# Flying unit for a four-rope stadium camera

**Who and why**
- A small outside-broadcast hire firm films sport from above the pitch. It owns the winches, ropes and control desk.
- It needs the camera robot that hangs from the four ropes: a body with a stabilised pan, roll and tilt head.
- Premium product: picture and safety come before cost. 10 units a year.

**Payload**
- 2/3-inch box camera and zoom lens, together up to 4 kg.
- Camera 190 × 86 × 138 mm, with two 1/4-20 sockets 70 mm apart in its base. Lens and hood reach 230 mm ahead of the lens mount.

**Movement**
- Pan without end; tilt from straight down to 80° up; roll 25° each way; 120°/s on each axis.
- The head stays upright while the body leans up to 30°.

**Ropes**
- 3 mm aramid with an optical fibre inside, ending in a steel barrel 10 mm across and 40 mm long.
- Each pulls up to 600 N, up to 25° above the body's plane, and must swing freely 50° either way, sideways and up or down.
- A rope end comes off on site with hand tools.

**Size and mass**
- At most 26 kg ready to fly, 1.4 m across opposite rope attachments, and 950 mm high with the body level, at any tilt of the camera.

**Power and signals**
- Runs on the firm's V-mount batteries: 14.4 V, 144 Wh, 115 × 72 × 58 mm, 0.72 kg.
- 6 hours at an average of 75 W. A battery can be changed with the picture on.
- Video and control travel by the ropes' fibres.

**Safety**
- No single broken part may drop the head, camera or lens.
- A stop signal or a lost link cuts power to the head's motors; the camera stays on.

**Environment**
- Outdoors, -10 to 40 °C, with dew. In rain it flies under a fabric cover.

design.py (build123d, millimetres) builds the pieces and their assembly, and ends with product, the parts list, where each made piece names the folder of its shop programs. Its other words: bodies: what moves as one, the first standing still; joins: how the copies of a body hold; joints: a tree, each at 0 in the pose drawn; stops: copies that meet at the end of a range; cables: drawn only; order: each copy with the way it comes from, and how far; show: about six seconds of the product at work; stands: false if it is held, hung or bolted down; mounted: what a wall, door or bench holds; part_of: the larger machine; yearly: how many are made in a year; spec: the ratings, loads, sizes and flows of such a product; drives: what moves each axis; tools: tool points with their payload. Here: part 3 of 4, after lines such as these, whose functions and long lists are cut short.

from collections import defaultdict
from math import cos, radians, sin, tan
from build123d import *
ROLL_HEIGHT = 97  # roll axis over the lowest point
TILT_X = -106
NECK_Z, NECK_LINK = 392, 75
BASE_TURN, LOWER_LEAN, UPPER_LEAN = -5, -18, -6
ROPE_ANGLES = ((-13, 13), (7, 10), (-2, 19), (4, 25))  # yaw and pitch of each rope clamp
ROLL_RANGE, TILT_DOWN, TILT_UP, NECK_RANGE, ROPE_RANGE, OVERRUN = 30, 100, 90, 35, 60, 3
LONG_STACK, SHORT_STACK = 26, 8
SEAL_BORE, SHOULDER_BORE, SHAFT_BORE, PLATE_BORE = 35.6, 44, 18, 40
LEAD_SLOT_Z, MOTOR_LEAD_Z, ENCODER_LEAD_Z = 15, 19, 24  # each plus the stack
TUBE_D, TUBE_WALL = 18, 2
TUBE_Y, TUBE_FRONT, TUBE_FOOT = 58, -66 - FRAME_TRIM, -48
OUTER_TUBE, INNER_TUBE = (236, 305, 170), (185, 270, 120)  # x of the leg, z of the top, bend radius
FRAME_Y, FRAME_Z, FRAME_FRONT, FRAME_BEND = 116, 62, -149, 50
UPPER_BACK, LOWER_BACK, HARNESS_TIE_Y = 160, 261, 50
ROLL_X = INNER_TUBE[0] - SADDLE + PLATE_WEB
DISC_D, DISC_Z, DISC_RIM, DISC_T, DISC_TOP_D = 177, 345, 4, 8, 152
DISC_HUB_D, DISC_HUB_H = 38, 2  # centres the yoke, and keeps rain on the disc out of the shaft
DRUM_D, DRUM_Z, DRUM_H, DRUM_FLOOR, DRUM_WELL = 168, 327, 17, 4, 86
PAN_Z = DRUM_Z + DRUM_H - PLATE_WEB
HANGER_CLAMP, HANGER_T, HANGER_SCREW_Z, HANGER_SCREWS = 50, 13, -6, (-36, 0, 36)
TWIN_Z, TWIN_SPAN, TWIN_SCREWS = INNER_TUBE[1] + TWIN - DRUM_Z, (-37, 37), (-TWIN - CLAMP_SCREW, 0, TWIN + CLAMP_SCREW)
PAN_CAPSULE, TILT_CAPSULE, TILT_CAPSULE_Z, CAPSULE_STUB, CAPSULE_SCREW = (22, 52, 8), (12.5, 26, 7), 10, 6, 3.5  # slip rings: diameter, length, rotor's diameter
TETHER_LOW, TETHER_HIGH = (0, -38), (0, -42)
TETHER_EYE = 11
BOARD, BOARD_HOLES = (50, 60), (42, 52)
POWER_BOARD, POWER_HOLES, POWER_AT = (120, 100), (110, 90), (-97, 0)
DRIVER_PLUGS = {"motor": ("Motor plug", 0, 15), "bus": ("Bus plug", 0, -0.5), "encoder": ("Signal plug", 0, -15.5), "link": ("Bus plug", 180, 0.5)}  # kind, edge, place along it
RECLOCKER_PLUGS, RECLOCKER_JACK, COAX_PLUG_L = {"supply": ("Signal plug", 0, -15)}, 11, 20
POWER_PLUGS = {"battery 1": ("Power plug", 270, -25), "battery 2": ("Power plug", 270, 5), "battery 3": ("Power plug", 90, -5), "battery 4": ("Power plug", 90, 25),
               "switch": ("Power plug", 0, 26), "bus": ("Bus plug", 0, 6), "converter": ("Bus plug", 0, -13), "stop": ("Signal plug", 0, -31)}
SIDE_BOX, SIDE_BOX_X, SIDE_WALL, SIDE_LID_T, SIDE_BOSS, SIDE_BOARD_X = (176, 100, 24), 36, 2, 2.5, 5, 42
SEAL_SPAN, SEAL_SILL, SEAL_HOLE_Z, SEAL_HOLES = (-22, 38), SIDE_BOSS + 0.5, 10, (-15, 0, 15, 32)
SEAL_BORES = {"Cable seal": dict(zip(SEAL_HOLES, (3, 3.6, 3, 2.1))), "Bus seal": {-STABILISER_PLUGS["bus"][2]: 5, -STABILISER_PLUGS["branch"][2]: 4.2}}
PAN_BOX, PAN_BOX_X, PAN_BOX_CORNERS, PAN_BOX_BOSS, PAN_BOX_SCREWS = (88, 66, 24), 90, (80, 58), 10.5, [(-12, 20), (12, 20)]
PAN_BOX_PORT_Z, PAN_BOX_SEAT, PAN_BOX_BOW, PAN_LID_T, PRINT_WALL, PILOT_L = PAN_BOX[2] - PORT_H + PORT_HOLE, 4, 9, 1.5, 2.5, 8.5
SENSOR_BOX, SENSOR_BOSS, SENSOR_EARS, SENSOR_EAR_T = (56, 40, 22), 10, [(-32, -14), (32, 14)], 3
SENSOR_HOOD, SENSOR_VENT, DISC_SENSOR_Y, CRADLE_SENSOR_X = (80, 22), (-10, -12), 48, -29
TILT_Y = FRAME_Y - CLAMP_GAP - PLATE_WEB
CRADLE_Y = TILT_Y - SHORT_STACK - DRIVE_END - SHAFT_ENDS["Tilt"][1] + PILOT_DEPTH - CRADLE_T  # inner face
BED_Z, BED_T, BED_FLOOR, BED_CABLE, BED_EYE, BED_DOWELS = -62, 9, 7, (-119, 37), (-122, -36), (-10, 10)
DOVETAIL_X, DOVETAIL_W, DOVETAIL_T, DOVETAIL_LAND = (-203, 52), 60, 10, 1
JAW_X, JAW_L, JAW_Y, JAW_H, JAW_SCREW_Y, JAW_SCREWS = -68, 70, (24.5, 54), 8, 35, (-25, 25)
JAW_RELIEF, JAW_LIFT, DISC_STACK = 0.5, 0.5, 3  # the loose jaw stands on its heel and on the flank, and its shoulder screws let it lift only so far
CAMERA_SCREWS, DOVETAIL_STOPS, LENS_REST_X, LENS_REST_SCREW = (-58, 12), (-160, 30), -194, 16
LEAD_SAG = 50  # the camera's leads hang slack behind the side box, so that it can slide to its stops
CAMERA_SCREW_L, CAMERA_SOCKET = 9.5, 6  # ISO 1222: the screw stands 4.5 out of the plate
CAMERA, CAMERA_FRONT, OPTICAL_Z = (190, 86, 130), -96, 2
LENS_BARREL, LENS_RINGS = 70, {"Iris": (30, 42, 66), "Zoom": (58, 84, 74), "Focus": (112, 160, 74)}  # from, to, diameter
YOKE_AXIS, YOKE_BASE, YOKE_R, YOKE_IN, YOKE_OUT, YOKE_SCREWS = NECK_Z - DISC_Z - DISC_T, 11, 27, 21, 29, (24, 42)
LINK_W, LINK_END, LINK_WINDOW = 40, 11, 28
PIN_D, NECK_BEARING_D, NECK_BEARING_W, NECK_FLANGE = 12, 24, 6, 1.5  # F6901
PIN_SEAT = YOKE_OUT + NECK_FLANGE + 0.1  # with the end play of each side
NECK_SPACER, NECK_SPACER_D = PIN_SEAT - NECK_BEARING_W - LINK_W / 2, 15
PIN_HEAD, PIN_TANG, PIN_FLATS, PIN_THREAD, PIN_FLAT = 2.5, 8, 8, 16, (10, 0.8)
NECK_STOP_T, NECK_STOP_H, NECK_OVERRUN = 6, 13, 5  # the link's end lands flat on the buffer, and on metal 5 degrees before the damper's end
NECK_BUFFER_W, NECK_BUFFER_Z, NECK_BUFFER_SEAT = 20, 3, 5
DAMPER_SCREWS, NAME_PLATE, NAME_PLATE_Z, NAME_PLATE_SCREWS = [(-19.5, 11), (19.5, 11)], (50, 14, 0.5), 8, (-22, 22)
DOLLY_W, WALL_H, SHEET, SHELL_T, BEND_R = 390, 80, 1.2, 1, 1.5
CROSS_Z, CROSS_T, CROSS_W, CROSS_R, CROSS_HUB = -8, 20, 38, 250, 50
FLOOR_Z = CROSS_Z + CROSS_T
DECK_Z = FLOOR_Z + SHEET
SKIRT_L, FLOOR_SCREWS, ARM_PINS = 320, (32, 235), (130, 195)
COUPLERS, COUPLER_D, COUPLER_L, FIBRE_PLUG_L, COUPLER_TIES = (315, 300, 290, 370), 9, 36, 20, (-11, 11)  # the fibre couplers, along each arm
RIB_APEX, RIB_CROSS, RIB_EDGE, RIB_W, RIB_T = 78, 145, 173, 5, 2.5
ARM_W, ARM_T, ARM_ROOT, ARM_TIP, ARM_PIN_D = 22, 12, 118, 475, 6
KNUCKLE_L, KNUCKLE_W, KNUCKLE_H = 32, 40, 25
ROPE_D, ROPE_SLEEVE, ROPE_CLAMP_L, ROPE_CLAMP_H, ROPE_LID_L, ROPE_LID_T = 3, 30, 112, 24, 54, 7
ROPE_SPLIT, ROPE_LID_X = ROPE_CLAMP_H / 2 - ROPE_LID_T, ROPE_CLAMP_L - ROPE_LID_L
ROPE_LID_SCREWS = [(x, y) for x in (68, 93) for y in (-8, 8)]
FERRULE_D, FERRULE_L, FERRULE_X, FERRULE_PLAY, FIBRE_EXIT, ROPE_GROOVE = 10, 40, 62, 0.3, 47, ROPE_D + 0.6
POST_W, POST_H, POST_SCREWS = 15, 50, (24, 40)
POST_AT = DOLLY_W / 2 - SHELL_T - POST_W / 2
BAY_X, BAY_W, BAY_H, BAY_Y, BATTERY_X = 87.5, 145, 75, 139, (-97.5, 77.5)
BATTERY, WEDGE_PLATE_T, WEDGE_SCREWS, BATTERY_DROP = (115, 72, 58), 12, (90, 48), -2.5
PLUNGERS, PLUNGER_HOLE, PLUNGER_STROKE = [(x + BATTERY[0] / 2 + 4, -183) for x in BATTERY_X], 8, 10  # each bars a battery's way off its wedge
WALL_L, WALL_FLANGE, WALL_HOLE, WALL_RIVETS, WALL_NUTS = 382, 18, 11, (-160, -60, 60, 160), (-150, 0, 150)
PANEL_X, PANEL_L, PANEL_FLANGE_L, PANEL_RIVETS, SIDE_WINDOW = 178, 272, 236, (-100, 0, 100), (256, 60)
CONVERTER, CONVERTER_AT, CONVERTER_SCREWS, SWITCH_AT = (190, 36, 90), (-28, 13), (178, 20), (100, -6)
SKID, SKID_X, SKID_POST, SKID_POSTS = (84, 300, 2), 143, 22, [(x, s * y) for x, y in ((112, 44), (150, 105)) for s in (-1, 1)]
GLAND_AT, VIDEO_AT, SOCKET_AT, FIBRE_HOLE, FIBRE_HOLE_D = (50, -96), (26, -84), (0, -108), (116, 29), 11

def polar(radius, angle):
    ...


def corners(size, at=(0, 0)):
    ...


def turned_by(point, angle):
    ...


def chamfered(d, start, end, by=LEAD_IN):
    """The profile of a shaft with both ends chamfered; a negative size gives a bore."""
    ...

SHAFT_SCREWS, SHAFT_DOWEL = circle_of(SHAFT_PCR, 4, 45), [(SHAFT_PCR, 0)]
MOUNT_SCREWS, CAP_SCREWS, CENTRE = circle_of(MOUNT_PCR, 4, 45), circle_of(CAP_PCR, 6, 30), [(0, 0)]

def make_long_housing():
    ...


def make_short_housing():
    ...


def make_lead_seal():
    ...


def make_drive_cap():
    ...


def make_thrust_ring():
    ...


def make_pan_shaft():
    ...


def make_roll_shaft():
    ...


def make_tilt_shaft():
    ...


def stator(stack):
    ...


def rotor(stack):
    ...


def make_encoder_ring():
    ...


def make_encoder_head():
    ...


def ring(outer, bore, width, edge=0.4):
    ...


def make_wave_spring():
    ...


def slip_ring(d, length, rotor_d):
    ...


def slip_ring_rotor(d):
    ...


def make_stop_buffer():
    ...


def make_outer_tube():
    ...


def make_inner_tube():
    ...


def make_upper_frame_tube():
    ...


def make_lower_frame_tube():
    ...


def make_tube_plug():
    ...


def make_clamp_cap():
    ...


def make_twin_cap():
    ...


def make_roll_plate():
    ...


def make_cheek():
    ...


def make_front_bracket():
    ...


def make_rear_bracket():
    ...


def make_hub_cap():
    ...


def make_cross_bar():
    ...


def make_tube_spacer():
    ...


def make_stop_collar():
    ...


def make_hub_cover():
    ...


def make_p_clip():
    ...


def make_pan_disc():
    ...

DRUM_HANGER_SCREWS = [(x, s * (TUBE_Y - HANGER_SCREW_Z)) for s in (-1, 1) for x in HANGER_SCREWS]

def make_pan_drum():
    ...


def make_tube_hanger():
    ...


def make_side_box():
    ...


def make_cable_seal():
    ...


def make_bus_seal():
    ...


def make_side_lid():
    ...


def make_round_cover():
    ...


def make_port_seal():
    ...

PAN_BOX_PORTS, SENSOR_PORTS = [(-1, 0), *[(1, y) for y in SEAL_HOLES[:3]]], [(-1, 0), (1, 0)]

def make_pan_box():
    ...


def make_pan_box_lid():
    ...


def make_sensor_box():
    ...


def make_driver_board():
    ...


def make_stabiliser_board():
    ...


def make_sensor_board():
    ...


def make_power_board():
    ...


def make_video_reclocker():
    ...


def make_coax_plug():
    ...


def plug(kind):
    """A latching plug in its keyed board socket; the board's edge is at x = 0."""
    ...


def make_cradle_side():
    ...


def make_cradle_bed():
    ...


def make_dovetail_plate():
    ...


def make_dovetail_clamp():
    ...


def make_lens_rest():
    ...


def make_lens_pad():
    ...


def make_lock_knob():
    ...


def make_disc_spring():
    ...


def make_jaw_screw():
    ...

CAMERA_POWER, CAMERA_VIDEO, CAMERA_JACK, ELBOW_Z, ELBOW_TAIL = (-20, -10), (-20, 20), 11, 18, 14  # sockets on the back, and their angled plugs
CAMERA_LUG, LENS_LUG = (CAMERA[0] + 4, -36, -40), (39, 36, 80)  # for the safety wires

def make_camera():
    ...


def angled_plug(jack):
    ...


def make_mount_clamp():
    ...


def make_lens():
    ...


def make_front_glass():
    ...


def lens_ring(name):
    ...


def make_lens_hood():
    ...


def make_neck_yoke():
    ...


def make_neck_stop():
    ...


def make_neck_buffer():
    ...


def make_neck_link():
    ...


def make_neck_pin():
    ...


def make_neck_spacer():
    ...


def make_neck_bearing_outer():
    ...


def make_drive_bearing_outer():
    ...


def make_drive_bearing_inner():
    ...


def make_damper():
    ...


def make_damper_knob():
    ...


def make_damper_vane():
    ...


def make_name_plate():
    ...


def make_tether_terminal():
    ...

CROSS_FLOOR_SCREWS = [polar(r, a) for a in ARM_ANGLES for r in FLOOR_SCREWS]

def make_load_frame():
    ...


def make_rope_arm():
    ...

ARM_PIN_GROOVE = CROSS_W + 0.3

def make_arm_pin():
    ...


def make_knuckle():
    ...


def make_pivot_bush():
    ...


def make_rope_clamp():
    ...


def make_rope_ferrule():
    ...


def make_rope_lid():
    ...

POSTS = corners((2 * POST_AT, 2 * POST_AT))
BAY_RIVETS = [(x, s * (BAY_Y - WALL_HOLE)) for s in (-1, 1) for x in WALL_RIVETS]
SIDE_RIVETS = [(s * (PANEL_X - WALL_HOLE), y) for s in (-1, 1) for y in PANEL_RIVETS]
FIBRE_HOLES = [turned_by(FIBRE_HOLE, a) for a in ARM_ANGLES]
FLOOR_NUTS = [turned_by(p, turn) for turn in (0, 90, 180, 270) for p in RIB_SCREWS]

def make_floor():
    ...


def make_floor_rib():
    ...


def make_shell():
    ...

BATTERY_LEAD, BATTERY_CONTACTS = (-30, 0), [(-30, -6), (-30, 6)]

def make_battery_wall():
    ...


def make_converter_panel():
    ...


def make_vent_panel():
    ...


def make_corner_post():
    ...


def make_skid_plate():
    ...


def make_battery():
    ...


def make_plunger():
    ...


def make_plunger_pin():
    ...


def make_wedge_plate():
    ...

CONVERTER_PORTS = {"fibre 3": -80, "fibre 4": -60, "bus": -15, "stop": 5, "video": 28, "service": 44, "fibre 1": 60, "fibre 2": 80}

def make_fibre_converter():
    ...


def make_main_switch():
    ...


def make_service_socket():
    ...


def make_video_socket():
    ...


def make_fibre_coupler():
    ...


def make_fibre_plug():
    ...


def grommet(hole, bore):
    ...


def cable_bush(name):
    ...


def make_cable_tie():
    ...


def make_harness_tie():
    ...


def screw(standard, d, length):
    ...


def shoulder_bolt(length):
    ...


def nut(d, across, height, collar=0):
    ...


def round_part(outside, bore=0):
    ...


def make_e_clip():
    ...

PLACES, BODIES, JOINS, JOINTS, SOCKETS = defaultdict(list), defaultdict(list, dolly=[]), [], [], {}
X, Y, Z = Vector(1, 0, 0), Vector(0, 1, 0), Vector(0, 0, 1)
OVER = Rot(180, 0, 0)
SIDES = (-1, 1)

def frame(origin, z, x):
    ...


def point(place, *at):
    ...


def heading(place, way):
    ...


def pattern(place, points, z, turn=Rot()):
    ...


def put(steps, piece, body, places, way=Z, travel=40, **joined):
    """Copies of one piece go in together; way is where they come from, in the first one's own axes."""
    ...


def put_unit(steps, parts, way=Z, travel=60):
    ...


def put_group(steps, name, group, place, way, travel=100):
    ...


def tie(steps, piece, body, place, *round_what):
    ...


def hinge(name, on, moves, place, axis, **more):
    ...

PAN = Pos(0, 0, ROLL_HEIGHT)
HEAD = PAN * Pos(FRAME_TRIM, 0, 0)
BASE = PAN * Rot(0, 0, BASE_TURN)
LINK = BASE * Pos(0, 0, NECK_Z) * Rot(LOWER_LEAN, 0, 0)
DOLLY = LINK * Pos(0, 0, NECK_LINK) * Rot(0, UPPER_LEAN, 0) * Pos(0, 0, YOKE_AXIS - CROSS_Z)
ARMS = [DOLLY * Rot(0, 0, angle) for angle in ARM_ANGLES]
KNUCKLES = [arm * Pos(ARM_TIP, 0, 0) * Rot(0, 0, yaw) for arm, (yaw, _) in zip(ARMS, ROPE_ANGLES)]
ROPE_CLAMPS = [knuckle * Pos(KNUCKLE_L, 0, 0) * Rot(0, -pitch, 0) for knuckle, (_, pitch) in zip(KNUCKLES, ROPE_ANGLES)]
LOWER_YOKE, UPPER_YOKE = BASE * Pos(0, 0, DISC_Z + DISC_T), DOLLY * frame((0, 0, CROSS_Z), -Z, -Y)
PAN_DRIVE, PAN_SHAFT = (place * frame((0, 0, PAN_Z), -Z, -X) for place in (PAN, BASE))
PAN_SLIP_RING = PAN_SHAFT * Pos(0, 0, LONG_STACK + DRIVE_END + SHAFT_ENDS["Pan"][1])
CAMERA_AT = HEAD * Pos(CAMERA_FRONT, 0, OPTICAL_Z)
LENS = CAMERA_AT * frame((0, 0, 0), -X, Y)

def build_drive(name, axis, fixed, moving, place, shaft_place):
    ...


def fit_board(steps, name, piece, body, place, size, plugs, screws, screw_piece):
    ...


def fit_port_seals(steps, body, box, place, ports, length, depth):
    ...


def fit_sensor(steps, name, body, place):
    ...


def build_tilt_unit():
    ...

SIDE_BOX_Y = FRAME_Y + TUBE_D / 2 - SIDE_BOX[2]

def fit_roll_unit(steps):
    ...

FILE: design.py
def fit_payload(steps):
    group, plate, bed = [], HEAD * Pos(0, 0, BED_Z + BED_FLOOR), HEAD * Pos(0, 0, BED_Z)
    put_unit(group, [("Camera", "cradle", CAMERA_AT), ("Mount clamp", "cradle", CAMERA_AT)])
    put_unit(group, [("Lens", "cradle", LENS), ("Front glass", "cradle", LENS), *[(f"{name} ring", f"{name.lower()} ring", LENS) for name in LENS_RINGS]])
    group[-1]["turn"] = {"at": point(LENS, 0, 0, 0), "axis": heading(LENS, Z), "angle": 60}  # on a B4 mount the lens goes straight in and the clamp ring turns
    put(group, "Lens hood", "cradle", LENS, clamp="Lens-1")  # its own slit and thumb screw are not drawn
    padded, rest = [], plate * Pos(LENS_REST_X, 0, DOVETAIL_T)
    put(padded, "Lens rest", "cradle", rest)
    put(padded, "Lens pad", "cradle", rest, glue="Lens rest-1")
    put_group(group, "lens rest", padded, rest, -Z)
    put(group, "Dovetail plate", "cradle", plate, -Z)
    put(group, "Camera screw", "cradle", pattern(plate, [(x, 0) for x in CAMERA_SCREWS], 5, OVER))
    put(group, "Cap screw M4x16", "cradle", pattern(plate, [(LENS_REST_X, s * LENS_REST_SCREW) for s in SIDES], 0, OVER))
    JOINS.append(["Mount clamp-1", "Lens-1", "clamp"])
    jaws = [plate * Pos(JAW_X, 0, 0) * Rot(0, 0, turn) for turn in (0, 180)]
    put(steps, "Dovetail clamp", "cradle", jaws)
    put(steps, "Cap screw M4x16", "cradle", pattern(bed, [(JAW_X + x, -JAW_SCREW_Y) for x in JAW_SCREWS], 0, OVER))
    put(steps, "Jaw screw", "cradle", pattern(bed, [(JAW_X + x, JAW_SCREW_Y) for x in JAW_SCREWS], -JAW_LIFT, OVER))
    put(steps, "Disc spring", "cradle", bed * Pos(JAW_X, JAW_SCREW_Y, 0) * OVER)
    put(steps, "Lock knob", "cradle", bed * Pos(JAW_X, JAW_SCREW_Y, -DISC_STACK) * OVER)
    put_group(steps, "payload", group, HEAD, -X, 300)
    put(steps, "Stop screw", "cradle", pattern(plate, [(x, 0) for x in DOVETAIL_STOPS], 0, OVER))
    for piece, socket in (("Camera power plug", CAMERA_POWER), ("Camera video plug", CAMERA_VIDEO)):
        put(steps, piece, "cradle", CAMERA_AT * frame((CAMERA[0], *socket), X, -Y), [12 * Z, -200 * Y], press="Camera-1")


def fit_pan_unit(steps):
    group, drum = build_drive("pan", "Pan", "pan frame", "pan base", PAN_DRIVE, PAN_SHAFT), PAN * Pos(0, 0, DRUM_Z)
    hangers = [PAN * frame((0, s * TUBE_Y, DRUM_Z), -s * Y, s * X) for s in SIDES]
    for k, hanger in enumerate(hangers, 1):
        put(steps, "Tube hanger", "pan frame", hanger, -Z)
        for x in SIDES:
            cap = put(steps, "Twin cap", "pan frame", hanger * Pos(x * HANGER_CLAMP, TWIN_Z, 0) * Rot(0, 0, 90), [30 * Z, 100 * X], clamp=f"Inner tube-{k}")
            JOINS.append([cap, f"Outer tube-{k}", "clamp"])
        put(steps, "Cap screw M4x20", "pan frame", pattern(hanger, [(x * HANGER_CLAMP, TWIN_Z + y) for x in SIDES for y in TWIN_SCREWS], -HANGER_T, OVER))
    put(group, "Pan drum", "pan frame", drum)
    put(group, "Countersunk screw M4x12", "pan frame", pattern(drum, MOUNT_SCREWS, DRUM_H))
    for s in SIDES:
        box = PAN * frame((s * PAN_BOX_X, 0, DRUM_Z), -Z, -s * Y)
        board = box * Pos(0, 0, PAN_BOX_BOSS)
        tray = put(group, "Pan box", "pan frame", box, travel=70)
        put(group, "Button screw M3x8", "pan frame", pattern(box, PAN_BOX_SCREWS, PAN_BOX_SEAT))
        if s < 0:
            fit_board(group, "pan driver", "Driver board", "pan frame", board, BOARD, DRIVER_PLUGS, BOARD_HOLES, "Tapping screw")
        else:
            fit_board(group, "reclocker", "Video reclocker", "pan frame", board, BOARD, RECLOCKER_PLUGS, BOARD_HOLES, "Tapping screw")
            for end in SIDES:
                put(group, "Coax plug", "pan frame", box * frame((end * RECLOCKER_JACK, 0, PAN_BOX_PORT_Z), end * X, end * Y), [6 * Z, 30 * Y], press="Video reclocker-1")
        fit_port_seals(group, "pan frame", tray, box, PAN_BOX_PORTS, PAN_BOX[0], PAN_BOX[2])
        put(group, "Pan box lid", "pan frame", box * Pos(0, 0, PAN_BOX[2]))  # on a film of soft sealant, which is not drawn
        put(group, "Tapping screw", "pan frame", pattern(box, corners(PAN_BOX_CORNERS), PAN_BOX[2] + PAN_LID_T))
    put_unit(group, [("Slip ring", "pan base", PAN_SLIP_RING), ("Slip ring rotor", "pan frame", PAN_SLIP_RING)])
    put(group, "Set screw M4x6", "pan base", PAN_SLIP_RING * frame((PAN_CAPSULE[0] / 2 + 6, 0, -CAPSULE_SCREW), X, Y))
    put_group(steps, "pan", group, PAN, Z)
    put(steps, "Cap screw M4x12", "pan frame", pattern(drum, DRUM_HANGER_SCREWS, DRUM_FLOOR))
    put(steps, "Pan disc", "pan base", BASE * Pos(0, 0, DISC_Z))
    put(steps, "Cap screw M4x20", "pan base", pattern(LOWER_YOKE, SHAFT_SCREWS, DISC_HUB_H))
    fit_yoke(steps, "pan base", LOWER_YOKE)
    fit_sensor(steps, "platform sensor", "pan base", LOWER_YOKE * Pos(0, DISC_SENSOR_Y, SENSOR_BOX[2]) * OVER)
    put(steps, "Tether terminal", "pan base", LOWER_YOKE * Pos(*TETHER_LOW))


def fit_yoke(steps, body, place):
    stop = place * Pos(0, 0, YOKE_BASE)
    put(steps, "Neck yoke", body, place)
    put(steps, "Neck stop", body, stop, travel=80)
    put(steps, "Cap screw M5x25", body, pattern(stop, corners(YOKE_SCREWS), NECK_STOP_T), travel=80)
    put(steps, "Neck buffer", body, stop, travel=80)
    put(steps, "Button screw M3x8", body, stop * Pos(0, 0, NECK_BUFFER_Z + NECK_BUFFER_SEAT), travel=80)


def fit_neck_pin(steps, body, yoke, pin):
    axis, seat = yoke * frame((0, 0, YOKE_AXIS), -X, -Y), Pos(0, 0, PIN_SEAT - NECK_BEARING_W)
    for end in (axis, axis * OVER):
        put(steps, "Neck spacer", "neck link", end * Pos(0, 0, LINK_W / 2))
        put_unit(steps, [("Neck bearing outer ring", body, end * seat), ("Neck bearing inner ring", "neck link", end * seat)], Z, 30)
    put(steps, "Neck pin", "neck link", pin, travel=100)
    put(steps, "Neck spacer", "neck link", axis * Pos(0, 0, -PIN_SEAT - NECK_SPACER), -Z)
    put(steps, "Lock nut M10", "neck link", axis * OVER * Pos(0, 0, PIN_SEAT + NECK_SPACER))
    put(steps, "Set screw M5x12", "neck link", pin * frame((PIN_D / 2 - PIN_FLAT[1] + 12, 0, 0), X, Y))
    damper = axis * Pos(0, 0, YOKE_OUT)
    put_unit(steps, [("Damper", body, damper), ("Damper knob", body, damper), ("Damper vane", "neck link", pin * Pos(0, 0, YOKE_OUT))], Z, 30)
    put(steps, "Cap screw M4x20", body, pattern(damper, DAMPER_SCREWS, 13))


def fit_rope_arm(steps, k, arm, knuckle, clamp):
    group, fitting, pitch = [], [], clamp * Rot(90, 0, 0)
    bar = put(group, "Rope arm", "dolly", arm)
    body = put(fitting, "Rope clamp", f"rope clamp {k}", clamp)
    for turn in (Rot(), OVER):
        put(group, "Pivot bush", "dolly", knuckle * turn * Pos(0, 0, ARM_T / 2), press=bar)
        put(fitting, "Pivot bush", f"rope clamp {k}", pitch * turn * Pos(0, 0, ARM_W / 2), press=body)
    put(fitting, "Rope ferrule", f"rope clamp {k}", clamp * frame((FERRULE_X, 0, 0), X, Z), X)
    put(fitting, "Rope lid", f"rope clamp {k}", clamp * Pos(0, 0, ROPE_SPLIT))
    coupler = arm * frame((COUPLERS[k - 1], (ARM_W + COUPLER_D) / 2, 0), X, Y)  # the rope comes off by its lid and this plug
    put_unit(group, [("Fibre coupler", "dolly", coupler), ("Fibre plug", "dolly", coupler * Pos(0, 0, COUPLER_L / 2))], X)
    for x in COUPLER_TIES:
        tie(group, "Cable tie", "dolly", arm * Pos(COUPLERS[k - 1] + x, 0, 0), bar, f"Fibre coupler-{k}")
    put(fitting, "Button screw M3x16", f"rope clamp {k}", pattern(clamp, ROPE_LID_SCREWS, ROPE_CLAMP_H / 2))
    put(group, "Knuckle", f"knuckle {k}", knuckle, X)
    put_group(group, f"rope fitting {k}", fitting, knuckle, X, 50)
    for piece, axis, grip in (("Yaw bolt", knuckle, KNUCKLE_H), ("Pitch bolt", pitch, KNUCKLE_W)):
        put(group, piece, f"knuckle {k}", axis * Pos(0, 0, grip / 2), travel=60)
        put(group, "Lock nut M6", f"knuckle {k}", axis * OVER * Pos(0, 0, grip / 2))
    put_group(steps, f"arm {k}", group, arm, -Z, 40)  # with molybdenum disulphide paste against fretting, which is not drawn
    pins = [arm * frame((r, -CROSS_W / 2, 0), -Y, Z) for r in ARM_PINS]
    put(steps, "Arm pin", "dolly", pins)
    put(steps, "E-clip", "dolly", [pin * Pos(0, 0, -ARM_PIN_GROOVE - 0.72) for pin in pins], -X)


def build_dolly():
    steps, deck = [], []
    floor_at, middle = DOLLY * Pos(0, 0, FLOOR_Z), DECK_Z + WALL_H / 2
    floor = put(deck, "Floor", "dolly", floor_at)
    put(deck, "Board standoff", "dolly", pattern(floor_at, corners(POWER_HOLES, POWER_AT), 0), -Z, press=floor)  # standoffs and nuts clinch themselves into the sheet; drawn plain
    put(deck, "Skid standoff", "dolly", pattern(floor_at, SKID_POSTS, SHEET, OVER), -Z, press=floor)
    put(deck, "Fibre grommet", "dolly", pattern(floor_at, FIBRE_HOLES, 0), snap=floor)
    put(deck, "Harness grommet", "dolly", floor_at * Pos(*GLAND_AT), snap=floor)
    put(deck, "Service socket", "dolly", floor_at * Pos(*SOCKET_AT) * OVER)
    put(deck, "Video socket", "dolly", floor_at * Pos(*VIDEO_AT) * OVER)
    put(deck, "Socket nut", "dolly", pattern(floor_at, [SOCKET_AT, VIDEO_AT], SHEET))
    put(deck, "Clinch nut", "dolly", pattern(floor_at, FLOOR_NUTS, SHEET), press=floor)
    for place in pattern(floor_at, [turned_by(p, turn) for turn in (0, 180) for p in PLUNGERS], 0):
        JOINS.append([put_unit(deck, [("Plunger", "dolly", place), ("Plunger pin", "dolly", place)], -Z)[0], floor, "press"])
    put(deck, "Floor rib", "dolly", [floor_at * Rot(0, 0, turn) * Pos(0, 0, -RIB_T) for turn in (0, 90, 180, 270)], -Z)
    put(deck, "Button screw M4x6", "dolly", pattern(floor_at, FLOOR_NUTS, -RIB_T, OVER))
    batteries = []
    for turn, name in ((0, "front bays"), (180, "rear bays")):
        group, face = [], DOLLY * Rot(0, 0, turn)
        wall = put(group, "Battery wall", "dolly", face * frame((0, -BAY_Y, middle), Y, -X))
        put(group, "Clinch nut", "dolly", pattern(face, [(x, WALL_HOLE - BAY_Y) for x in WALL_NUTS], DECK_Z + WALL_H - SHEET, OVER), [10 * Z, -30 * Y], press=wall)
        bays = [face * frame((x, -BAY_Y - WEDGE_PLATE_T, middle + BATTERY_DROP), -Y, X) for x in BATTERY_X]
        for bay in bays:
            put_unit(group, [("Wedge plate", "dolly", bay), *[("Battery contact", "dolly", place) for place in pattern(bay, BATTERY_CONTACTS, 0)]])
        put(group, "Button screw M3x8", "dolly", [p for bay in bays for p in pattern(bay, corners(WEDGE_SCREWS), -WEDGE_PLATE_T - SHEET, OVER)])
        put_group(deck, name, group, face, Z)
        batteries += bays
    put(deck, "Rivet", "dolly", pattern(DOLLY, BAY_RIVETS, DECK_Z + SHEET))
    panel = DOLLY * frame((PANEL_X, 0, middle), -X, -Y)
    put(deck, "Converter panel", "dolly", panel, -Z)
    put(deck, "Vent panel", "dolly", DOLLY * frame((-PANEL_X, 0, middle), X, Y), -Z)
    put(deck, "Rivet", "dolly", pattern(DOLLY, SIDE_RIVETS, DECK_Z + SHEET))
    converter, switch = panel * Pos(-CONVERTER_AT[0], CONVERTER_AT[1], SHEET), panel * Pos(-SWITCH_AT[0], SWITCH_AT[1], 0)
    put(deck, "Main switch", "dolly", switch * OVER)
    put(deck, "Switch nut", "dolly", switch * Pos(0, 0, SHEET))
    put(deck, "Fibre converter", "dolly", converter, [40 * Z, -15 * X, 80 * Y])
    put(deck, "Button screw M3x6", "dolly", pattern(converter, corners(CONVERTER_SCREWS), -SHEET, OVER))
    fit_board(deck, "power", "Power board", "dolly", floor_at * Pos(*POWER_AT, 12), POWER_BOARD, POWER_PLUGS, POWER_HOLES, "Button screw M3x6")
    walls = [DOLLY * Rot(0, 0, turn) for turn in (0, 90, 180, 270)]
    put(deck, "Corner post", "dolly", [wall * Pos(-POST_AT, -POST_AT, DECK_Z) for wall in walls], travel=100)
    put(deck, "Button screw M4x8", "dolly", pattern(floor_at, POSTS, 0, OVER))
    put(steps, "Load frame", "dolly", DOLLY * Pos(0, 0, CROSS_Z))
    for k, places in enumerate(zip(ARMS, KNUCKLES, ROPE_CLAMPS), 1):
        fit_rope_arm(steps, k, *places)
    put_group(steps, "deck", deck, DOLLY, Z)
    put(steps, "Button screw M4x6", "dolly", pattern(DOLLY, CROSS_FLOOR_SCREWS, DECK_Z), travel=100)
    put(steps, "Shell", "dolly", DOLLY * Pos(0, 0, DECK_Z + WALL_H), travel=100)
    put(steps, "Button screw M4x6", "dolly", pattern(DOLLY, [(x, s * (BAY_Y - WALL_HOLE)) for s in SIDES for x in WALL_NUTS], DECK_Z + WALL_H + SHELL_T))
    for wall in walls:
        put(steps, "Button screw M4x8", "dolly", [wall * frame((s * POST_AT, -DOLLY_W / 2, DECK_Z + z), -Y, X) for s, z in zip(SIDES, POST_SCREWS)])
    skid = DOLLY * Pos(0, 0, DECK_Z - SKID_POST - SKID[2])
    put(steps, "Skid plate", "dolly", skid, -Z)
    put(steps, "Button screw M3x6", "dolly", pattern(skid, SKID_POSTS, 0, OVER))
    fit_yoke(steps, "dolly", UPPER_YOKE)
    label = UPPER_YOKE * frame((0, YOKE_R, NAME_PLATE_Z), Y, X)
    put(steps, "Name plate", "dolly", label)
    put(steps, "Button screw M2.5x4", "dolly", pattern(label, [(x, 0) for x in NAME_PLATE_SCREWS], NAME_PLATE[2]))
    put(steps, "Tether terminal", "dolly", DOLLY * Pos(*TETHER_HIGH, CROSS_Z) * OVER)
    for k, bay in enumerate(batteries, 1):
        put(steps, "Battery", "dolly", bay, [22 * X, 80 * Z], snap=f"Wedge plate-{k}")
        steps[-1]["aside"] = {f"Plunger pin-{k}": heading(DOLLY, -PLUNGER_STROKE * Z)}
    return steps


ORDER = build_tilt_unit()
fit_roll_unit(ORDER)
fit_pan_unit(ORDER)
put(ORDER, "Neck link", "neck link", LINK, travel=80)
fit_neck_pin(ORDER, "pan base", LOWER_YOKE, LINK * frame((0, 0, 0), -X, -Y))
put_group(ORDER, "dolly", build_dolly(), LINK, Z)
fit_neck_pin(ORDER, "dolly", UPPER_YOKE, LINK * frame((0, 0, NECK_LINK), Y, X))
fit_payload(ORDER)

# The rope joints run free, and the rope's pull aims them. Their range is the ropes' own; the forks would swing further
for number, (knuckle_at, clamp_at, (yaw, pitch)) in enumerate(zip(KNUCKLES, ROPE_CLAMPS, ROPE_ANGLES), 1):
    hinge(f"rope yaw {number}", "dolly", f"knuckle {number}", knuckle_at, Z, range=[-ROPE_RANGE - yaw, ROPE_RANGE - yaw], holds_by="load")
    hinge(f"rope pitch {number}", f"knuckle {number}", f"rope clamp {number}", clamp_at, -Y, range=[-ROPE_RANGE - pitch, ROPE_RANGE - pitch], holds_by="load")
# The neck swings free under the head's weight, against its two dampers.
hinge("upper neck", "dolly", "neck link", LINK * Pos(0, 0, NECK_LINK), Y, range=[UPPER_LEAN - NECK_RANGE, UPPER_LEAN + NECK_RANGE], holds_by="load")
hinge("lower neck", "neck link", "pan base", LINK, X, range=[LOWER_LEAN - NECK_RANGE, LOWER_LEAN + NECK_RANGE], holds_by="load")
hinge("pan", "pan base", "pan frame", PAN * Pos(0, 0, PAN_Z), Z)
# The drivers end the ranges of roll and tilt; the buffers stand a few degrees further on
hinge("roll", "pan frame", "roll frame", HEAD * Pos(ROLL_X, 0, 0), X, range=[-ROLL_RANGE, ROLL_RANGE])
hinge("tilt", "roll frame", "cradle", HEAD * Pos(TILT_X, 0, 0), Y, range=[-TILT_DOWN, TILT_UP])
for ring_name, turn in (("iris", 35), ("zoom", 50), ("focus", 60)):
    hinge(ring_name, "cradle", f"{ring_name} ring", LENS * Pos(0, 0, LENS_RINGS[ring_name.title()][0]), Z, range=[-turn, turn])

# ================================================================ cables
# The drives' leads and those in the boxes are laid into slit seals with their plugs on; those in tubes, shafts and grommets get one plug's housing afterwards.
CABLES = []
TRUNK_D, HARNESS_D, BRANCH_D, MOTOR_LEAD_D, ENCODER_LEAD_D, SIGNAL_D, COAX_D, FIBRE_D = 6, 5, 4, 3.5, 3.5, 2.5, 2.5, 3


def via(body, place, *points):
    """Points on a cable's way, each with the direction in which it passes."""
    return [[body, point(place, *at), heading(place, Vector(way).normalized())] for *at, way in points]


def leaving(board, use):
    return via(*SOCKETS[board, use], (0, 0, 0, X))


def reaching(board, use):
    return via(*SOCKETS[board, use], (0, 0, 0, -X))


def cable(d, *stretches, finish="black rubber"):
    CABLES.append({"d": d, "finish": finish, "through": [p for stretch in stretches for p in stretch]})


def on_dolly(*points):
    return via("dolly", DOLLY, *points)


def on_base(*points):
    return via("pan base", BASE, *points)


def on_pan(*points):
    return via("pan frame", PAN, *points)


def on_tubes(*points):
    return via("pan frame", HEAD, *points)


def on_roll(*points):
    return via("roll frame", HEAD, *points)


def on_cradle(*points):
    return via("cradle", HEAD, *points)


PORT_X, PORT_Z = PANEL_X - SHEET - CONVERTER[2] - 10, DECK_Z + WALL_H / 2 + CONVERTER_AT[1]
BOX_FRONT, BOX_BACK, PORT_Y = SIDE_BOX_X - SIDE_BOX[0] / 2, SIDE_BOX_X + SIDE_BOX[0] / 2, SIDE_BOX_Y + SEAL_HOLE_Z
SLIP_TOP, SLIP_END = (point(PAN_SLIP_RING, 0, 0, z)[2] - ROLL_HEIGHT for z in (-PAN_CAPSULE[1], CAPSULE_STUB))
PLATFORM_Z = DISC_Z + DISC_T


def converter_port(use):
    return on_dolly((PORT_X, CONVERTER_AT[0] - CONVERTER_PORTS[use], PORT_Z, X))


def down_inner_tube(side):
    x, z, radius = INNER_TUBE
    bend = [(x - radius + polar(radius, a)[0], side * TUBE_Y, z - radius + polar(radius, a)[1], (sin(radians(a)), 0, -cos(radians(a)))) for a in range(90, -1, -15)]
    return on_tubes((TUBE_FRONT, side * TUBE_Y, z, X), *bend, (x, side * TUBE_Y, TUBE_FOOT, -Z))

def lay_ropes():
    inboard = [[(-40, -88, PORT_Z, X)], [(84, -92, 34, (-0.6, -1, 0)), (62, -106, 50, (-0.2, 0, 1))], [(45, 85, 55, (-1, -1, 0.5)), (45, 58, PORT_Z, (1, -1, 0))], [(-45, 50, PORT_Z, (1, -0.3, 0))]]
    for k, (arm, clamp) in enumerate(zip(ARMS, ROPE_CLAMPS), 1):
        boot, beside = COUPLERS[k - 1] + COUPLER_L / 2 + FIBRE_PLUG_L, (ARM_W + COUPLER_D) / 2
        cable(ROPE_D, via(f"rope clamp {k}", clamp, (ROPE_CLAMP_L + ROPE_SLEEVE, 0, 0, X), (ROPE_CLAMP_L + 400, 0, 0, X)), finish="grey plastic")  # it runs on to its winch
        cable(FIBRE_D, via(f"rope clamp {k}", clamp, (FERRULE_X, 0, 0, -X), (FIBRE_EXIT + 9, 0, 0, -X), (FIBRE_EXIT, 0, 9, Z), (FIBRE_EXIT, 0, ROPE_CLAMP_H / 2, Z), (FIBRE_EXIT - 15, 0, 27, -X)),
              via("dolly", arm, (ARM_TIP - 8, 27, 10, (-1, 0.2, -1)), ((ARM_TIP + boot) / 2, 22, (boot - ARM_TIP) / 4, -X), (boot, beside, 0, -X)))
        cable(FIBRE_D, via("dolly", arm, (COUPLERS[k - 1] - COUPLER_L / 2 - 8, beside, 0, -X), (CROSS_R, (CROSS_W + FIBRE_D) / 2 + 0.5, 0, (-1, 0.3, 0)), (ARM_PINS[1], 25, 0, -X), (FIBRE_HOLE[0] + 15, FIBRE_HOLE[1], -5, -X),
                           (*FIBRE_HOLE, FLOOR_Z - 1.5, Z), (*FIBRE_HOLE, DECK_Z + 3, Z)), on_dolly(*inboard[k - 1]), converter_port(f"fibre {k}"))


def lay_safety_wires():
    """Stainless wire ropes with swaged eyes and screw links: 4 mm (9 kN) across the neck, 2 mm (2.2 kN) from the cradle to camera and lens."""
    eye, under = (*BED_EYE, BED_Z - TETHER_EYE), BED_Z - TETHER_EYE - 2
    cable(4, on_dolly((*TETHER_HIGH, CROSS_Z - TETHER_EYE, -Y), (0, -72, -50, -Z)), via("neck link", LINK, (0, -78, 20, -Z)), on_base((*TETHER_LOW, PLATFORM_Z + TETHER_EYE, Y)), finish="black plastic")
    cable(2, on_cradle((*eye, -Y), (TILT_X, -48, under, X), (-10, -82, BED_Z, X)), via("cradle", CAMERA_AT, (CAMERA_LUG[0] - 20, CAMERA_LUG[1], CAMERA_LUG[2] - 18, X), (*CAMERA_LUG, Z)), finish="black plastic")
    cable(2, on_cradle((*eye, Y), (TILT_X - 40, 20, under, (-0.5, 1, 0))), via("cradle", LENS, (LENS_LUG[0], LENS_LUG[1] + 20, LENS_LUG[2] - 20, -Y), (*LENS_LUG, Z)), finish="black plastic")


def wire_dolly():
    z, y = DECK_Z + WALL_H / 2 + BATTERY_DROP, BAY_Y - 4
    near, far = (x + BATTERY_LEAD[0] for x in BATTERY_X)
    cable(5, leaving("power", "battery 1"), on_dolly((near, -y, z, -Y)))
    cable(5, leaving("power", "battery 2"), on_dolly((-50, -80, 40, X), (10, -80, z, X), (far, -y, z, -Y)))
    cable(5, leaving("power", "battery 3"), on_dolly((-40, 85, 30, X), (90, 85, 30, X), (-near, y, z, Y)))
    cable(5, leaving("power", "battery 4"), on_dolly((-far, y, z, Y)))
    cable(5, leaving("power", "switch"), on_dolly((70, 60, 24, (1, 0.5, 0)), (PANEL_X - 26, SWITCH_AT[0], DECK_Z + WALL_H / 2 + SWITCH_AT[1], X)))
    cable(BRANCH_D, leaving("power", "converter"), converter_port("bus"))
    cable(SIGNAL_D, leaving("power", "stop"), converter_port("stop"))
    cable(SIGNAL_D, on_dolly((*SOCKET_AT, FLOOR_Z + 10, Z), (15, -80, 76, (0.6, 1, 0))), converter_port("service"))
    x, y = GLAND_AT
    cable(TRUNK_D, leaving("power", "bus"), on_dolly((20, -30, 28, (0.4, -1, 0)), (x, y + 24, 40, -Y), (x, y, DECK_Z + 3, -Z), (x, y, 0, -Z)),
          via("neck link", LINK, (72, -25, 55, (0.2, 1, -0.5))), on_base((76, 40, 388, (0, 0.4, -1)), (SENSOR_HOOD[0] / 2 + 1, DISC_SENSOR_Y, PLATFORM_Z + 7, -X)), reaching("platform sensor", "bus"))
    cable(COAX_D, on_base((-3, 3.5, SLIP_TOP, Z), (-3, 3.5, DISC_Z, Z), (12, 3.5, PLATFORM_Z + 6, X), (YOKE_OUT + 8, 0, PLATFORM_Z + 6, X), (62, -12, 377, (0.2, -0.6, 1))),
          via("neck link", LINK, (52, -58, 45, (-0.4, -0.7, 1))), on_dolly((*VIDEO_AT, FLOOR_Z - 22, Z)))
    cable(COAX_D, on_dolly((*VIDEO_AT, FLOOR_Z + 24, Z)), converter_port("video"))


def wire_pan_unit():
    port_z, wall = DRUM_Z - PAN_BOX_PORT_Z, PAN_BOX[0] / 2
    cable(TRUNK_D, leaving("platform sensor", "link"), on_base((-SENSOR_HOOD[0] / 2 - 1, DISC_SENSOR_Y, PLATFORM_Z + 7, -X), (-68, 24, PLATFORM_Z + 4, -Y), (-44, -1.5, PLATFORM_Z + 3.3, X),
                                                              (-YOKE_OUT - 2, -1.5, PLATFORM_Z + 3.6, X), (-14, -1.5, PLATFORM_Z + 5.8, X), (4, -1.5, DISC_Z - 4, -Z), (4, -1.5, SLIP_TOP, -Z)))
    cable(TRUNK_D, on_pan((-1.5, 0, SLIP_END, -Z), (-24, -6, SLIP_END - 19, (-1, -0.4, 0)), (-84, -38, 266, (-0.4, -1, 0.5)), (-PAN_BOX_X, -66, port_z - 20, Z), (-PAN_BOX_X, -wall - 1, port_z, Y)), reaching("pan driver", "link"))
    cable(COAX_D, on_pan((2.7, 1.3, SLIP_END, -Z), (22, 5, SLIP_END - 12, (1, 0.3, 0)), (112, 30, 282, (1, 0.3, 0.6)), (130, 48, 308, (0, 0.6, 1)), (104, 57, 319, -X), (PAN_BOX_X, wall + 1, port_z, -Y),
                         (PAN_BOX_X, RECLOCKER_JACK + COAX_PLUG_L, port_z, -Y)))
    x = PAN_BOX_X - RECLOCKER_PLUGS["supply"][2]
    cable(SIGNAL_D, on_pan((2.7, -1.3, SLIP_END, -Z), (22, -5, SLIP_END - 14, (1, -0.3, 0)), (118, -30, 282, (1, -0.3, 0.6)), (136, -48, 304, (0, -0.6, 1)), (x + 13, -58, 316, -X), (x, -wall - 1, port_z, Y)),
          reaching("reclocker", "supply"))
    for use, d, lead_z, s in (("motor", MOTOR_LEAD_D, MOTOR_LEAD_Z, 1), ("encoder", ENCODER_LEAD_D, ENCODER_LEAD_Z, -1)):
        z, x = PAN_Z - LONG_STACK - lead_z, 15 * s - PAN_BOX_X
        cable(d, on_pan((-36, 0, z, -X), (-48, 0, z, -X), (x, 30, z - 4, Y), (x, 47, port_z - 26, Y), (x, 60, port_z - 13, Z), (x, wall + 1, port_z, -Y)), reaching("pan driver", use))


def wire_head():
    hub_y, back, tied = FRAME_Y + 7, CAMERA_FRONT + CAMERA[0] + ELBOW_Z, LOWER_BACK - (TUBE_D + HARNESS_D) / 2
    trunk_z, branch_z = SEAL_BORES["Bus seal"]

    def into_tilt_shaft(s, z, port):  # here the leads are loose cores in a braid, which take the tight bends; drawn round
        over_cheek = (TILT_X + 40, s * (hub_y - 3), (port + z) / 2, (-1, s * 0.4, -1.5)) if port else (TILT_X + 42, s * (hub_y - 5), z / 2, (-1, s * 1.4, -0.3))
        return on_roll((BOX_FRONT - 1, s * PORT_Y, port, -X), over_cheek, (TILT_X + (25 if port else 31), s * hub_y, z, -X),
                       (TILT_X + 14, s * hub_y, z, -X), (TILT_X, s * (TILT_Y - TILT_CAPSULE_Z + CAPSULE_STUB), z, -s * Y))

    def to_camera(socket, z):
        level = OPTICAL_Z + socket[1]
        return on_cradle((TILT_X, TILT_CAPSULE_Z + TILT_CAPSULE[1] - TILT_Y, z, Y), (TILT_X - 1, -CRADLE_Y - 5, z, Y), (TILT_X + 12, -49, z, X), (0, -48, (z + level) / 2 - LEAD_SAG, X), (back - 13, -47, level, X),
                         (back, socket[0] - ELBOW_TAIL, level, Y))

    cable(TRUNK_D, leaving("pan driver", "bus"), on_pan((-PAN_BOX_X, PAN_BOX[0] / 2 + 1, DRUM_Z - PAN_BOX_PORT_Z, Y), (-PAN_BOX_X, 70, 292, -Z)), down_inner_tube(1),
          on_tubes((218, 64, -104, (0.7, 0.1, -1)), (224, 48, -134, (-0.5, -1, -0.3))),
          on_roll((188, 38, -105, (-0.7, 0.2, 1)), (160, 80, -40, (-0.1, 0.6, 1)), (BOX_BACK + 3, PORT_Y, trunk_z, -X)), reaching("stabiliser", "bus"))
    cable(HARNESS_D, leaving("stabiliser", "branch"), on_roll((BOX_BACK + 3, PORT_Y, branch_z, X), (190, PORT_Y - 4, -46, (1, -0.1, -0.3)), (tied, HARNESS_TIE_Y, -FRAME_Z, -Y), (tied - 4, 14, -FRAME_Z, -Y), (tied - 4, -14, -FRAME_Z, -Y),
                                                              (tied, -HARNESS_TIE_Y, -FRAME_Z, -Y), (185, 4 - PORT_Y, -40, (-1, 0, 0.6)), (BOX_BACK + 3, -PORT_Y, 0, -X)), reaching("roll driver", "bus"))
    cable(BRANCH_D, leaving("stabiliser", "link"), reaching("right tilt driver", "link"))
    cable(BRANCH_D, leaving("roll driver", "link"), reaching("left tilt driver", "link"))
    for use, d, lead_z, up in (("motor", MOTOR_LEAD_D, MOTOR_LEAD_Z, 1), ("encoder", ENCODER_LEAD_D, ENCODER_LEAD_Z, -1)):
        x = ROLL_X + LONG_STACK + lead_z
        cable(d, on_tubes((x, 0, -36, -Z), (x, 0, -48, -Z), (x - 12, -45, -72, (-0.3, -1, 0))), on_roll((175, -100, 15 * up - 10, (-1, -0.4, 0.6)), (BOX_BACK + 3, -PORT_Y, 15 * up, -X)), reaching("roll driver", use))
        for s, name in zip(SIDES, ("left tilt driver", "right tilt driver")):
            y = s * (TILT_Y - SHORT_STACK - lead_z)
            cable(d, on_roll((TILT_X + 36, y, 0, X), (TILT_X + 46, y, 0, X), (TILT_X + 64, y, s * up * 20, s * up * Z), (TILT_X + 46, s * 88, s * up * 40, (-1, s * 0.4, 0)),
                             (TILT_X + 36, s * 99, s * up * 29, (0, s * 0.6, -s * up)), (BOX_FRONT - 1, s * PORT_Y, s * up * 15, X)), reaching(name, use))
    cable(BRANCH_D, leaving("left tilt driver", "bus"), into_tilt_shaft(-1, -1.3, 0))
    cable(BRANCH_D, to_camera(CAMERA_POWER, -1.3))
    cable(COAX_D, on_pan((PAN_BOX_X, -RECLOCKER_JACK - COAX_PLUG_L, DRUM_Z - PAN_BOX_PORT_Z, -Y), (PAN_BOX_X, -PAN_BOX[0] / 2 - 1, DRUM_Z - PAN_BOX_PORT_Z, -Y), (86, -60, 318, (-0.5, -1, 0)), (55, -80, 310, (-1, 0, -0.3)),
                         (-55, -82, 278, -X), (-72, -70, 271, Y)), down_inner_tube(-1), on_tubes((168, -64, -72, (-1, -0.3, 0))),
          on_roll((140, -78, -45, Z), (162, -98, 5, (0, -0.3, 1)), (BOX_BACK + 3, -PORT_Y, SEAL_HOLES[3], -X)), into_tilt_shaft(-1, 2, SEAL_HOLES[3]))
    cable(COAX_D, to_camera(CAMERA_VIDEO, 2))
    cable(BRANCH_D, leaving("right tilt driver", "bus"), into_tilt_shaft(1, -1.3, 0),
          on_cradle((TILT_X, CRADLE_Y - 1, -1.3, -Y), (TILT_X + 2, 39, -20, -Z), (*BED_CABLE, BED_Z + BED_T, -Z), (*BED_CABLE, BED_Z, -Z), (TILT_X, 20, BED_Z - 16, (1, -1, 0)),
                    (CRADLE_SENSOR_X - SENSOR_HOOD[0] / 2 - 1, 0, BED_Z - 7, X)), reaching("camera sensor", "link"))
    cable(SIGNAL_D, leaving("stabiliser", "lens"), on_roll((SIDE_BOX_X, PORT_Y + 5, 0, Z), (SIDE_BOX_X - 15, PORT_Y + 4, SEAL_HOLES[3] + 2, -X)), into_tilt_shaft(1, 2, SEAL_HOLES[3]),
          on_cradle((TILT_X, CRADLE_Y - 1, 2, -Y), (TILT_X + 10, 46, 2, X), (TILT_X + 20, 47, 12, Z), (TILT_X + 10, 46, 22, -X), (CAMERA_FRONT - 34, 44, 2, -X)))


lay_ropes()
lay_safety_wires()
wire_dolly()
wire_pan_unit()
wire_head()

if __name__ == "__main__":
    def copies(name, piece):
        return [place * piece for place in PLACES[name]]

    assembly = Compound(children=[
        *copies("Cradle bed", make_cradle_bed()),  # Cradle bed
        *copies("Sensor box", make_sensor_box()),  # Sensor box
        *copies("Sensor board", make_sensor_board()),  # Sensor board
        *copies("Bus plug", plug("Bus plug")),  # Bus plug
        *copies("Short housing", make_short_housing()),  # Short housing
        *copies("Drive bearing outer ring", make_drive_bearing_outer()),  # Drive bearing outer ring
        *copies("Drive bearing inner ring", make_drive_bearing_inner()),  # Drive bearing inner ring
        *copies("Short stator", stator(SHORT_STACK)),  # Short stator
        *copies("Tilt shaft", make_tilt_shaft()),  # Tilt shaft
        *copies("Short rotor", rotor(SHORT_STACK)),  # Short rotor
        *copies("Encoder ring", make_encoder_ring()),  # Encoder ring
        *copies("Drive cap", make_drive_cap()),  # Drive cap
        *copies("Wave spring", make_wave_spring()),  # Wave spring
        *copies("Encoder head", make_encoder_head()),  # Encoder head
        *copies("Cheek", make_cheek()),  # Cheek
        *copies("Hub cover", make_hub_cover()),  # Hub cover
        *copies("Cradle side", make_cradle_side()),  # Cradle side
        *copies("Stop buffer", make_stop_buffer()),  # Stop buffer
        *copies("Upper frame tube", make_upper_frame_tube()),  # Upper frame tube
        *copies("P-clip", make_p_clip()),  # P-clip
        *copies("Tube plug", make_tube_plug()),  # Tube plug
        *copies("Clamp cap", make_clamp_cap()),  # Clamp cap
        *copies("Long housing", make_long_housing()),  # Long housing
        *copies("Long stator", stator(LONG_STACK)),  # Long stator
        *copies("Roll shaft", make_roll_shaft()),  # Roll shaft
        *copies("Long rotor", rotor(LONG_STACK)),  # Long rotor
        *copies("Roll plate", make_roll_plate()),  # Roll plate
        *copies("Cross bar", make_cross_bar()),  # Cross bar
        *copies("Front bracket", make_front_bracket()),  # Front bracket
        *copies("Rear bracket", make_rear_bracket()),  # Rear bracket
        *copies("Lower frame tube", make_lower_frame_tube()),  # Lower frame tube
        *copies("Side box", make_side_box()),  # Side box
        *copies("Driver board", make_driver_board()),  # Driver board
        *copies("Motor plug", plug("Motor plug")),  # Motor plug
        *copies("Signal plug", plug("Signal plug")),  # Signal plug
        *copies("Cable seal", make_cable_seal()),  # Cable seal
        *copies("Side lid", make_side_lid()),  # Side lid
        *copies("Round cover", make_round_cover()),  # Round cover
        *copies("Stabiliser board", make_stabiliser_board()),  # Stabiliser board
        *copies("Tube spacer", make_tube_spacer()),  # Tube spacer
        *copies("Inner tube", make_inner_tube()),  # Inner tube
        *copies("Outer tube", make_outer_tube()),  # Outer tube
        *copies("Stop collar", make_stop_collar()),  # Stop collar
        *copies("Pan shaft", make_pan_shaft()),  # Pan shaft
        *copies("Tube hanger", make_tube_hanger()),  # Tube hanger
        *copies("Twin cap", make_twin_cap()),  # Twin cap
        *copies("Pan drum", make_pan_drum()),  # Pan drum
        *copies("Pan box", make_pan_box()),  # Pan box
        *copies("Pan box lid", make_pan_box_lid()),  # Pan box lid
        *copies("Video reclocker", make_video_reclocker()),  # Video reclocker
        *copies("Pan disc", make_pan_disc()),  # Pan disc
        *copies("Slip ring", slip_ring(*PAN_CAPSULE)),  # Slip ring
        *copies("Slip ring rotor", slip_ring_rotor(PAN_CAPSULE[2])),  # Slip ring rotor
        *copies("Tilt slip ring", slip_ring(*TILT_CAPSULE)),  # Tilt slip ring
        *copies("Tilt slip ring rotor", slip_ring_rotor(TILT_CAPSULE[2])),  # Tilt slip ring rotor
        *copies("Slip ring sleeve", ring(SHAFT_BORE + 0.4, TILT_CAPSULE[0] - 0.3, 20)),  # Slip ring sleeve
        *copies("Neck stop", make_neck_stop()),  # Neck stop
        *copies("Neck yoke", make_neck_yoke()),  # Neck yoke
        *copies("Neck buffer", make_neck_buffer()),  # Neck buffer
        *copies("Tether terminal", make_tether_terminal()),  # Tether terminal
        *copies("Neck link", make_neck_link()),  # Neck link
        *copies("Neck spacer", make_neck_spacer()),  # Neck spacer
        *copies("Neck bearing outer ring", make_neck_bearing_outer()),  # Neck bearing outer ring
        *copies("Neck bearing inner ring", ring(16, PIN_D, NECK_BEARING_W, 0.3)),  # Neck bearing inner ring
        *copies("Neck pin", make_neck_pin()),  # Neck pin
        *copies("Damper", make_damper()),  # Damper
        *copies("Damper knob", make_damper_knob()),  # Damper knob
        *copies("Damper vane", make_damper_vane()),  # Damper vane
        *copies("Floor", make_floor()),  # Floor
        *copies("Fibre grommet", grommet(FIBRE_HOLE_D, 7)),  # Fibre grommet
        *copies("Harness grommet", grommet(16, 12)),  # Harness grommet
        *copies("Lead seal", make_lead_seal()),  # Lead seal
        *copies("Thrust ring", make_thrust_ring()),  # Thrust ring
        *copies("Port seal", make_port_seal()),  # Port seal
        *copies("Vent plug", round_part([(6, -6), (8, -5), (8, 0), (4.8, 0), (4.8, 3.5), (4, 4)])),  # Vent plug
        *copies("Coax plug", make_coax_plug()),  # Coax plug
        *copies("Lens plug", plug("Lens plug")),  # Lens plug
        *copies("Fibre coupler", make_fibre_coupler()),  # Fibre coupler
        *copies("Fibre plug", make_fibre_plug()),  # Fibre plug
        *copies("Bed grommet", cable_bush("Bed grommet")),  # Bed grommet
        *copies("Tube grommet", cable_bush("Tube grommet")),  # Tube grommet
        *copies("Floor rib", make_floor_rib()),  # Floor rib
        *copies("Plunger", make_plunger()),  # Plunger
        *copies("Plunger pin", make_plunger_pin()),  # Plunger pin
        *copies("Video socket", make_video_socket()),  # Video socket
        *copies("Harness tie", make_harness_tie()),  # Harness tie
        *copies("Rope ferrule", make_rope_ferrule()),  # Rope ferrule
        *copies("Lens pad", make_lens_pad()),  # Lens pad
        *copies("Hub cap", make_hub_cap()),  # Hub cap
        *copies("Bus seal", make_bus_seal()),  # Bus seal
        *copies("Cable tie", make_cable_tie()),  # Cable tie
        *copies("Battery contact", round_part(chamfered(4, -8, 0, 0.3))),  # Battery contact
        *copies("Service socket", make_service_socket()),  # Service socket
        *copies("Battery wall", make_battery_wall()),  # Battery wall
        *copies("Wedge plate", make_wedge_plate()),  # Wedge plate
        *copies("Converter panel", make_converter_panel()),  # Converter panel
        *copies("Vent panel", make_vent_panel()),  # Vent panel
        *copies("Rivet", round_part([(2, -4.8), (5.5, -3.9), (7, -2.4), (4, -2.4), (4, 0), (7, 0), (5.5, 1.5), (2, 2.4)])),  # Rivet
        *copies("Fibre converter", make_fibre_converter()),  # Fibre converter
        *copies("Main switch", make_main_switch()),  # Main switch
        *copies("Power board", make_power_board()),  # Power board
        *copies("Power plug", plug("Power plug")),  # Power plug
        *copies("Corner post", make_corner_post()),  # Corner post
        *copies("Load frame", make_load_frame()),  # Load frame
        *copies("Rope arm", make_rope_arm()),  # Rope arm
        *copies("Rope clamp", make_rope_clamp()),  # Rope clamp
        *copies("Pivot bush", make_pivot_bush()),  # Pivot bush
        *copies("Rope lid", make_rope_lid()),  # Rope lid
        *copies("Knuckle", make_knuckle()),  # Knuckle
        *copies("Yaw bolt", shoulder_bolt(KNUCKLE_H)),  # Yaw bolt
        *copies("Pitch bolt", shoulder_bolt(KNUCKLE_W)),  # Pitch bolt
        *copies("Arm pin", make_arm_pin()),  # Arm pin
        *copies("Shell", make_shell()),  # Shell
        *copies("Skid plate", make_skid_plate()),  # Skid plate
        *copies("Name plate", make_name_plate()),  # Name plate
        *copies("Battery", make_battery()),  # Battery
        *copies("Camera", make_camera()),  # Camera
        *copies("Mount clamp", make_mount_clamp()),  # Mount clamp
        *copies("Lens", make_lens()),  # Lens
        *copies("Front glass", make_front_glass()),  # Front glass
        *copies("Iris ring", lens_ring("Iris")),  # Iris ring
        *copies("Zoom ring", lens_ring("Zoom")),  # Zoom ring
        *copies("Focus ring", lens_ring("Focus")),  # Focus ring
        *copies("Lens hood", make_lens_hood()),  # Lens hood
        *copies("Dovetail plate", make_dovetail_plate()),  # Dovetail plate
        *copies("Camera screw", screw("ISO7380", 6.35, CAMERA_SCREW_L)),  # Camera screw
        *copies("Camera power plug", angled_plug(17)),  # Camera power plug
        *copies("Camera video plug", angled_plug(10)),  # Camera video plug
        *copies("Lens rest", make_lens_rest()),  # Lens rest
        *copies("Dovetail clamp", make_dovetail_clamp()),  # Dovetail clamp
        *copies("Lock knob", make_lock_knob()),  # Lock knob
        *copies("Tapping screw", screw("TAPPING", 2.9, 9.5)),  # Tapping screw
        *copies("Button screw M3x8", screw("ISO7380", 3, 8)),  # Button screw M3x8
        *copies("Dowel", round_part(chamfered(3, 0, 6, 0.3))),  # Dowel
        *copies("Cap screw M2.5x6", screw("ISO4762", 2.5, 6)),  # Cap screw M2.5x6
        *copies("Stop screw", screw("ISO4762", 4, 6)),  # Stop screw
        *copies("Cap screw M3x10", screw("ISO4762", 3, 10)),  # Cap screw M3x10
        *copies("Countersunk screw M4x12", screw("ISO10642", 4, 12)),  # Countersunk screw M4x12
        *copies("Cap screw M3x16", screw("ISO4762", 3, 16)),  # Cap screw M3x16
        *copies("Cap screw M4x5", screw("ISO4762", 4, 5)),  # Cap screw M4x5
        *copies("Cap screw M4x12", screw("ISO4762", 4, 12)),  # Cap screw M4x12
        *copies("Cap screw M4x16", screw("ISO4762", 4, 16)),  # Cap screw M4x16
        *copies("Cap screw M3x25", screw("ISO4762", 3, 25)),  # Cap screw M3x25
        *copies("Button screw M3x6", screw("ISO7380", 3, 6)),  # Button screw M3x6
        *copies("Button screw M2.5x4", screw("ISO7380", 2.5, 4)),  # Button screw M2.5x4
        *copies("Cap screw M4x20", screw("ISO4762", 4, 20)),  # Cap screw M4x20
        *copies("Set screw M4x6", screw("ISO4026", 4, 6)),  # Set screw M4x6
        *copies("Cap screw M5x25", screw("ISO4762", 5, 25)),  # Cap screw M5x25
        *copies("Lock nut M10", nut(10, 16, 8.4, 3)),  # Lock nut M10
        *copies("Set screw M5x12", screw("ISO4026", 5, 12)),  # Set screw M5x12
        *copies("Board standoff", round_part([(4.2, 0), (4.2, 12)], 3)),  # Board standoff
        *copies("Skid standoff", round_part([(4.2, 0), (4.2, SKID_POST)], 3)),  # Skid standoff
        *copies("Socket nut", nut(10, 16, 5)),  # Socket nut
        *copies("Clinch nut", round_part([(5.4, -0.9), (5.4, 0), (7.9, 0), (7.9, 2)], 4)),  # Clinch nut
        *copies("Switch nut", nut(16, 24, 8)),  # Switch nut
        *copies("Button screw M4x8", screw("ISO7380", 4, 8)),  # Button screw M4x8
        *copies("Button screw M3x16", screw("ISO7380", 3, 16)),  # Button screw M3x16
        *copies("Lock nut M6", nut(6, 10, 5.2, 1.8)),  # Lock nut M6
        *copies("E-clip", make_e_clip()),  # E-clip
        *copies("Button screw M4x6", screw("ISO7380", 4, 6)),  # Button screw M4x6
        *copies("Jaw screw", make_jaw_screw()),  # Jaw screw
        *copies("Disc spring", make_disc_spring()),  # Disc spring
    ])


def made(name, material="aluminium 6061-T6", finish="#1d1e21 anodised"):
    return {name: {"folder": name.lower().replace(" ", "_"), "material": material, "finish": finish}}


def bought(what, material, grams, finish, *threads, **more):
    return {"bought": what, "material": material, "grams": grams, "finish": finish, **({"threads": list(threads)} if threads else {}), **more}


def thread(male, d, pitch, at, start, end):
    return {"male": male, "d": d, "pitch": pitch, "from": [*at, start], "to": [*at, end]}


def flight(yaw, pitch):
    """How the four ropes swing as the dolly flies along the field."""
    return {f"rope {kind} {k}": sign * angle for kind, angle, signs in (("yaw", yaw, (1, 1, -1, -1)), ("pitch", pitch, (1, -1, -1, 1))) for k, sign in enumerate(signs, 1)}


MADE = {
    ("aluminium 6061-T6",): ["Long housing", "Short housing", "Drive cap", "Outer tube", "Inner tube", "Upper frame tube", "Lower frame tube", "Clamp cap", "Twin cap", "Roll plate", "Cheek", "Front bracket",
                             "Rear bracket", "Cross bar", "Tube spacer", "Stop collar", "Hub cover", "Pan disc", "Pan drum", "Tube hanger", "Side box", "Cradle side", "Cradle bed", "Dovetail plate",
                             "Dovetail clamp", "Lens rest", "Neck yoke", "Neck link", "Corner post"],
    ("aluminium 7075-T6",): ["Pan shaft", "Roll shaft", "Tilt shaft", "Knuckle", "Rope clamp", "Rope lid", "Neck stop"],
    ("titanium Ti-6Al-4V", "steel"): ["Load frame", "Rope arm"],
    ("aluminium 5052-H32",): ["Floor", "Floor rib", "Shell", "Battery wall", "Converter panel", "Vent panel", "Skid plate", "Side lid", "Pan box lid", "Hub cap"],
    ("aluminium 5052-H32", "#2c3a55 anodised"): ["Round cover"],
    ("aluminium 5052-H32", "aluminium"): ["Name plate"],
    ("stainless steel 303", "stainless steel"): ["Neck pin", "Neck spacer"],
    ("phosphor bronze", "bronze"): ["Pivot bush", "Thrust ring"],
    ("PA12", "black plastic"): ["Pan box", "Sensor box"],
    ("TPU", "black rubber"): ["Neck buffer"],
    ("rubber EPDM", "black rubber"): [*SEAL_BORES, "Lead seal"],
    ("foam", "black rubber"): ["Port seal"],
    ("FR4", "green plastic"): ["Driver board", "Stabiliser board", "Sensor board", "Power board"],
}
LONG_MOTOR = "frameless torque motor 76 x 26, 24 V, 2.0 N m rated at 3.5 A, 4.5 N m peak at 8 A"
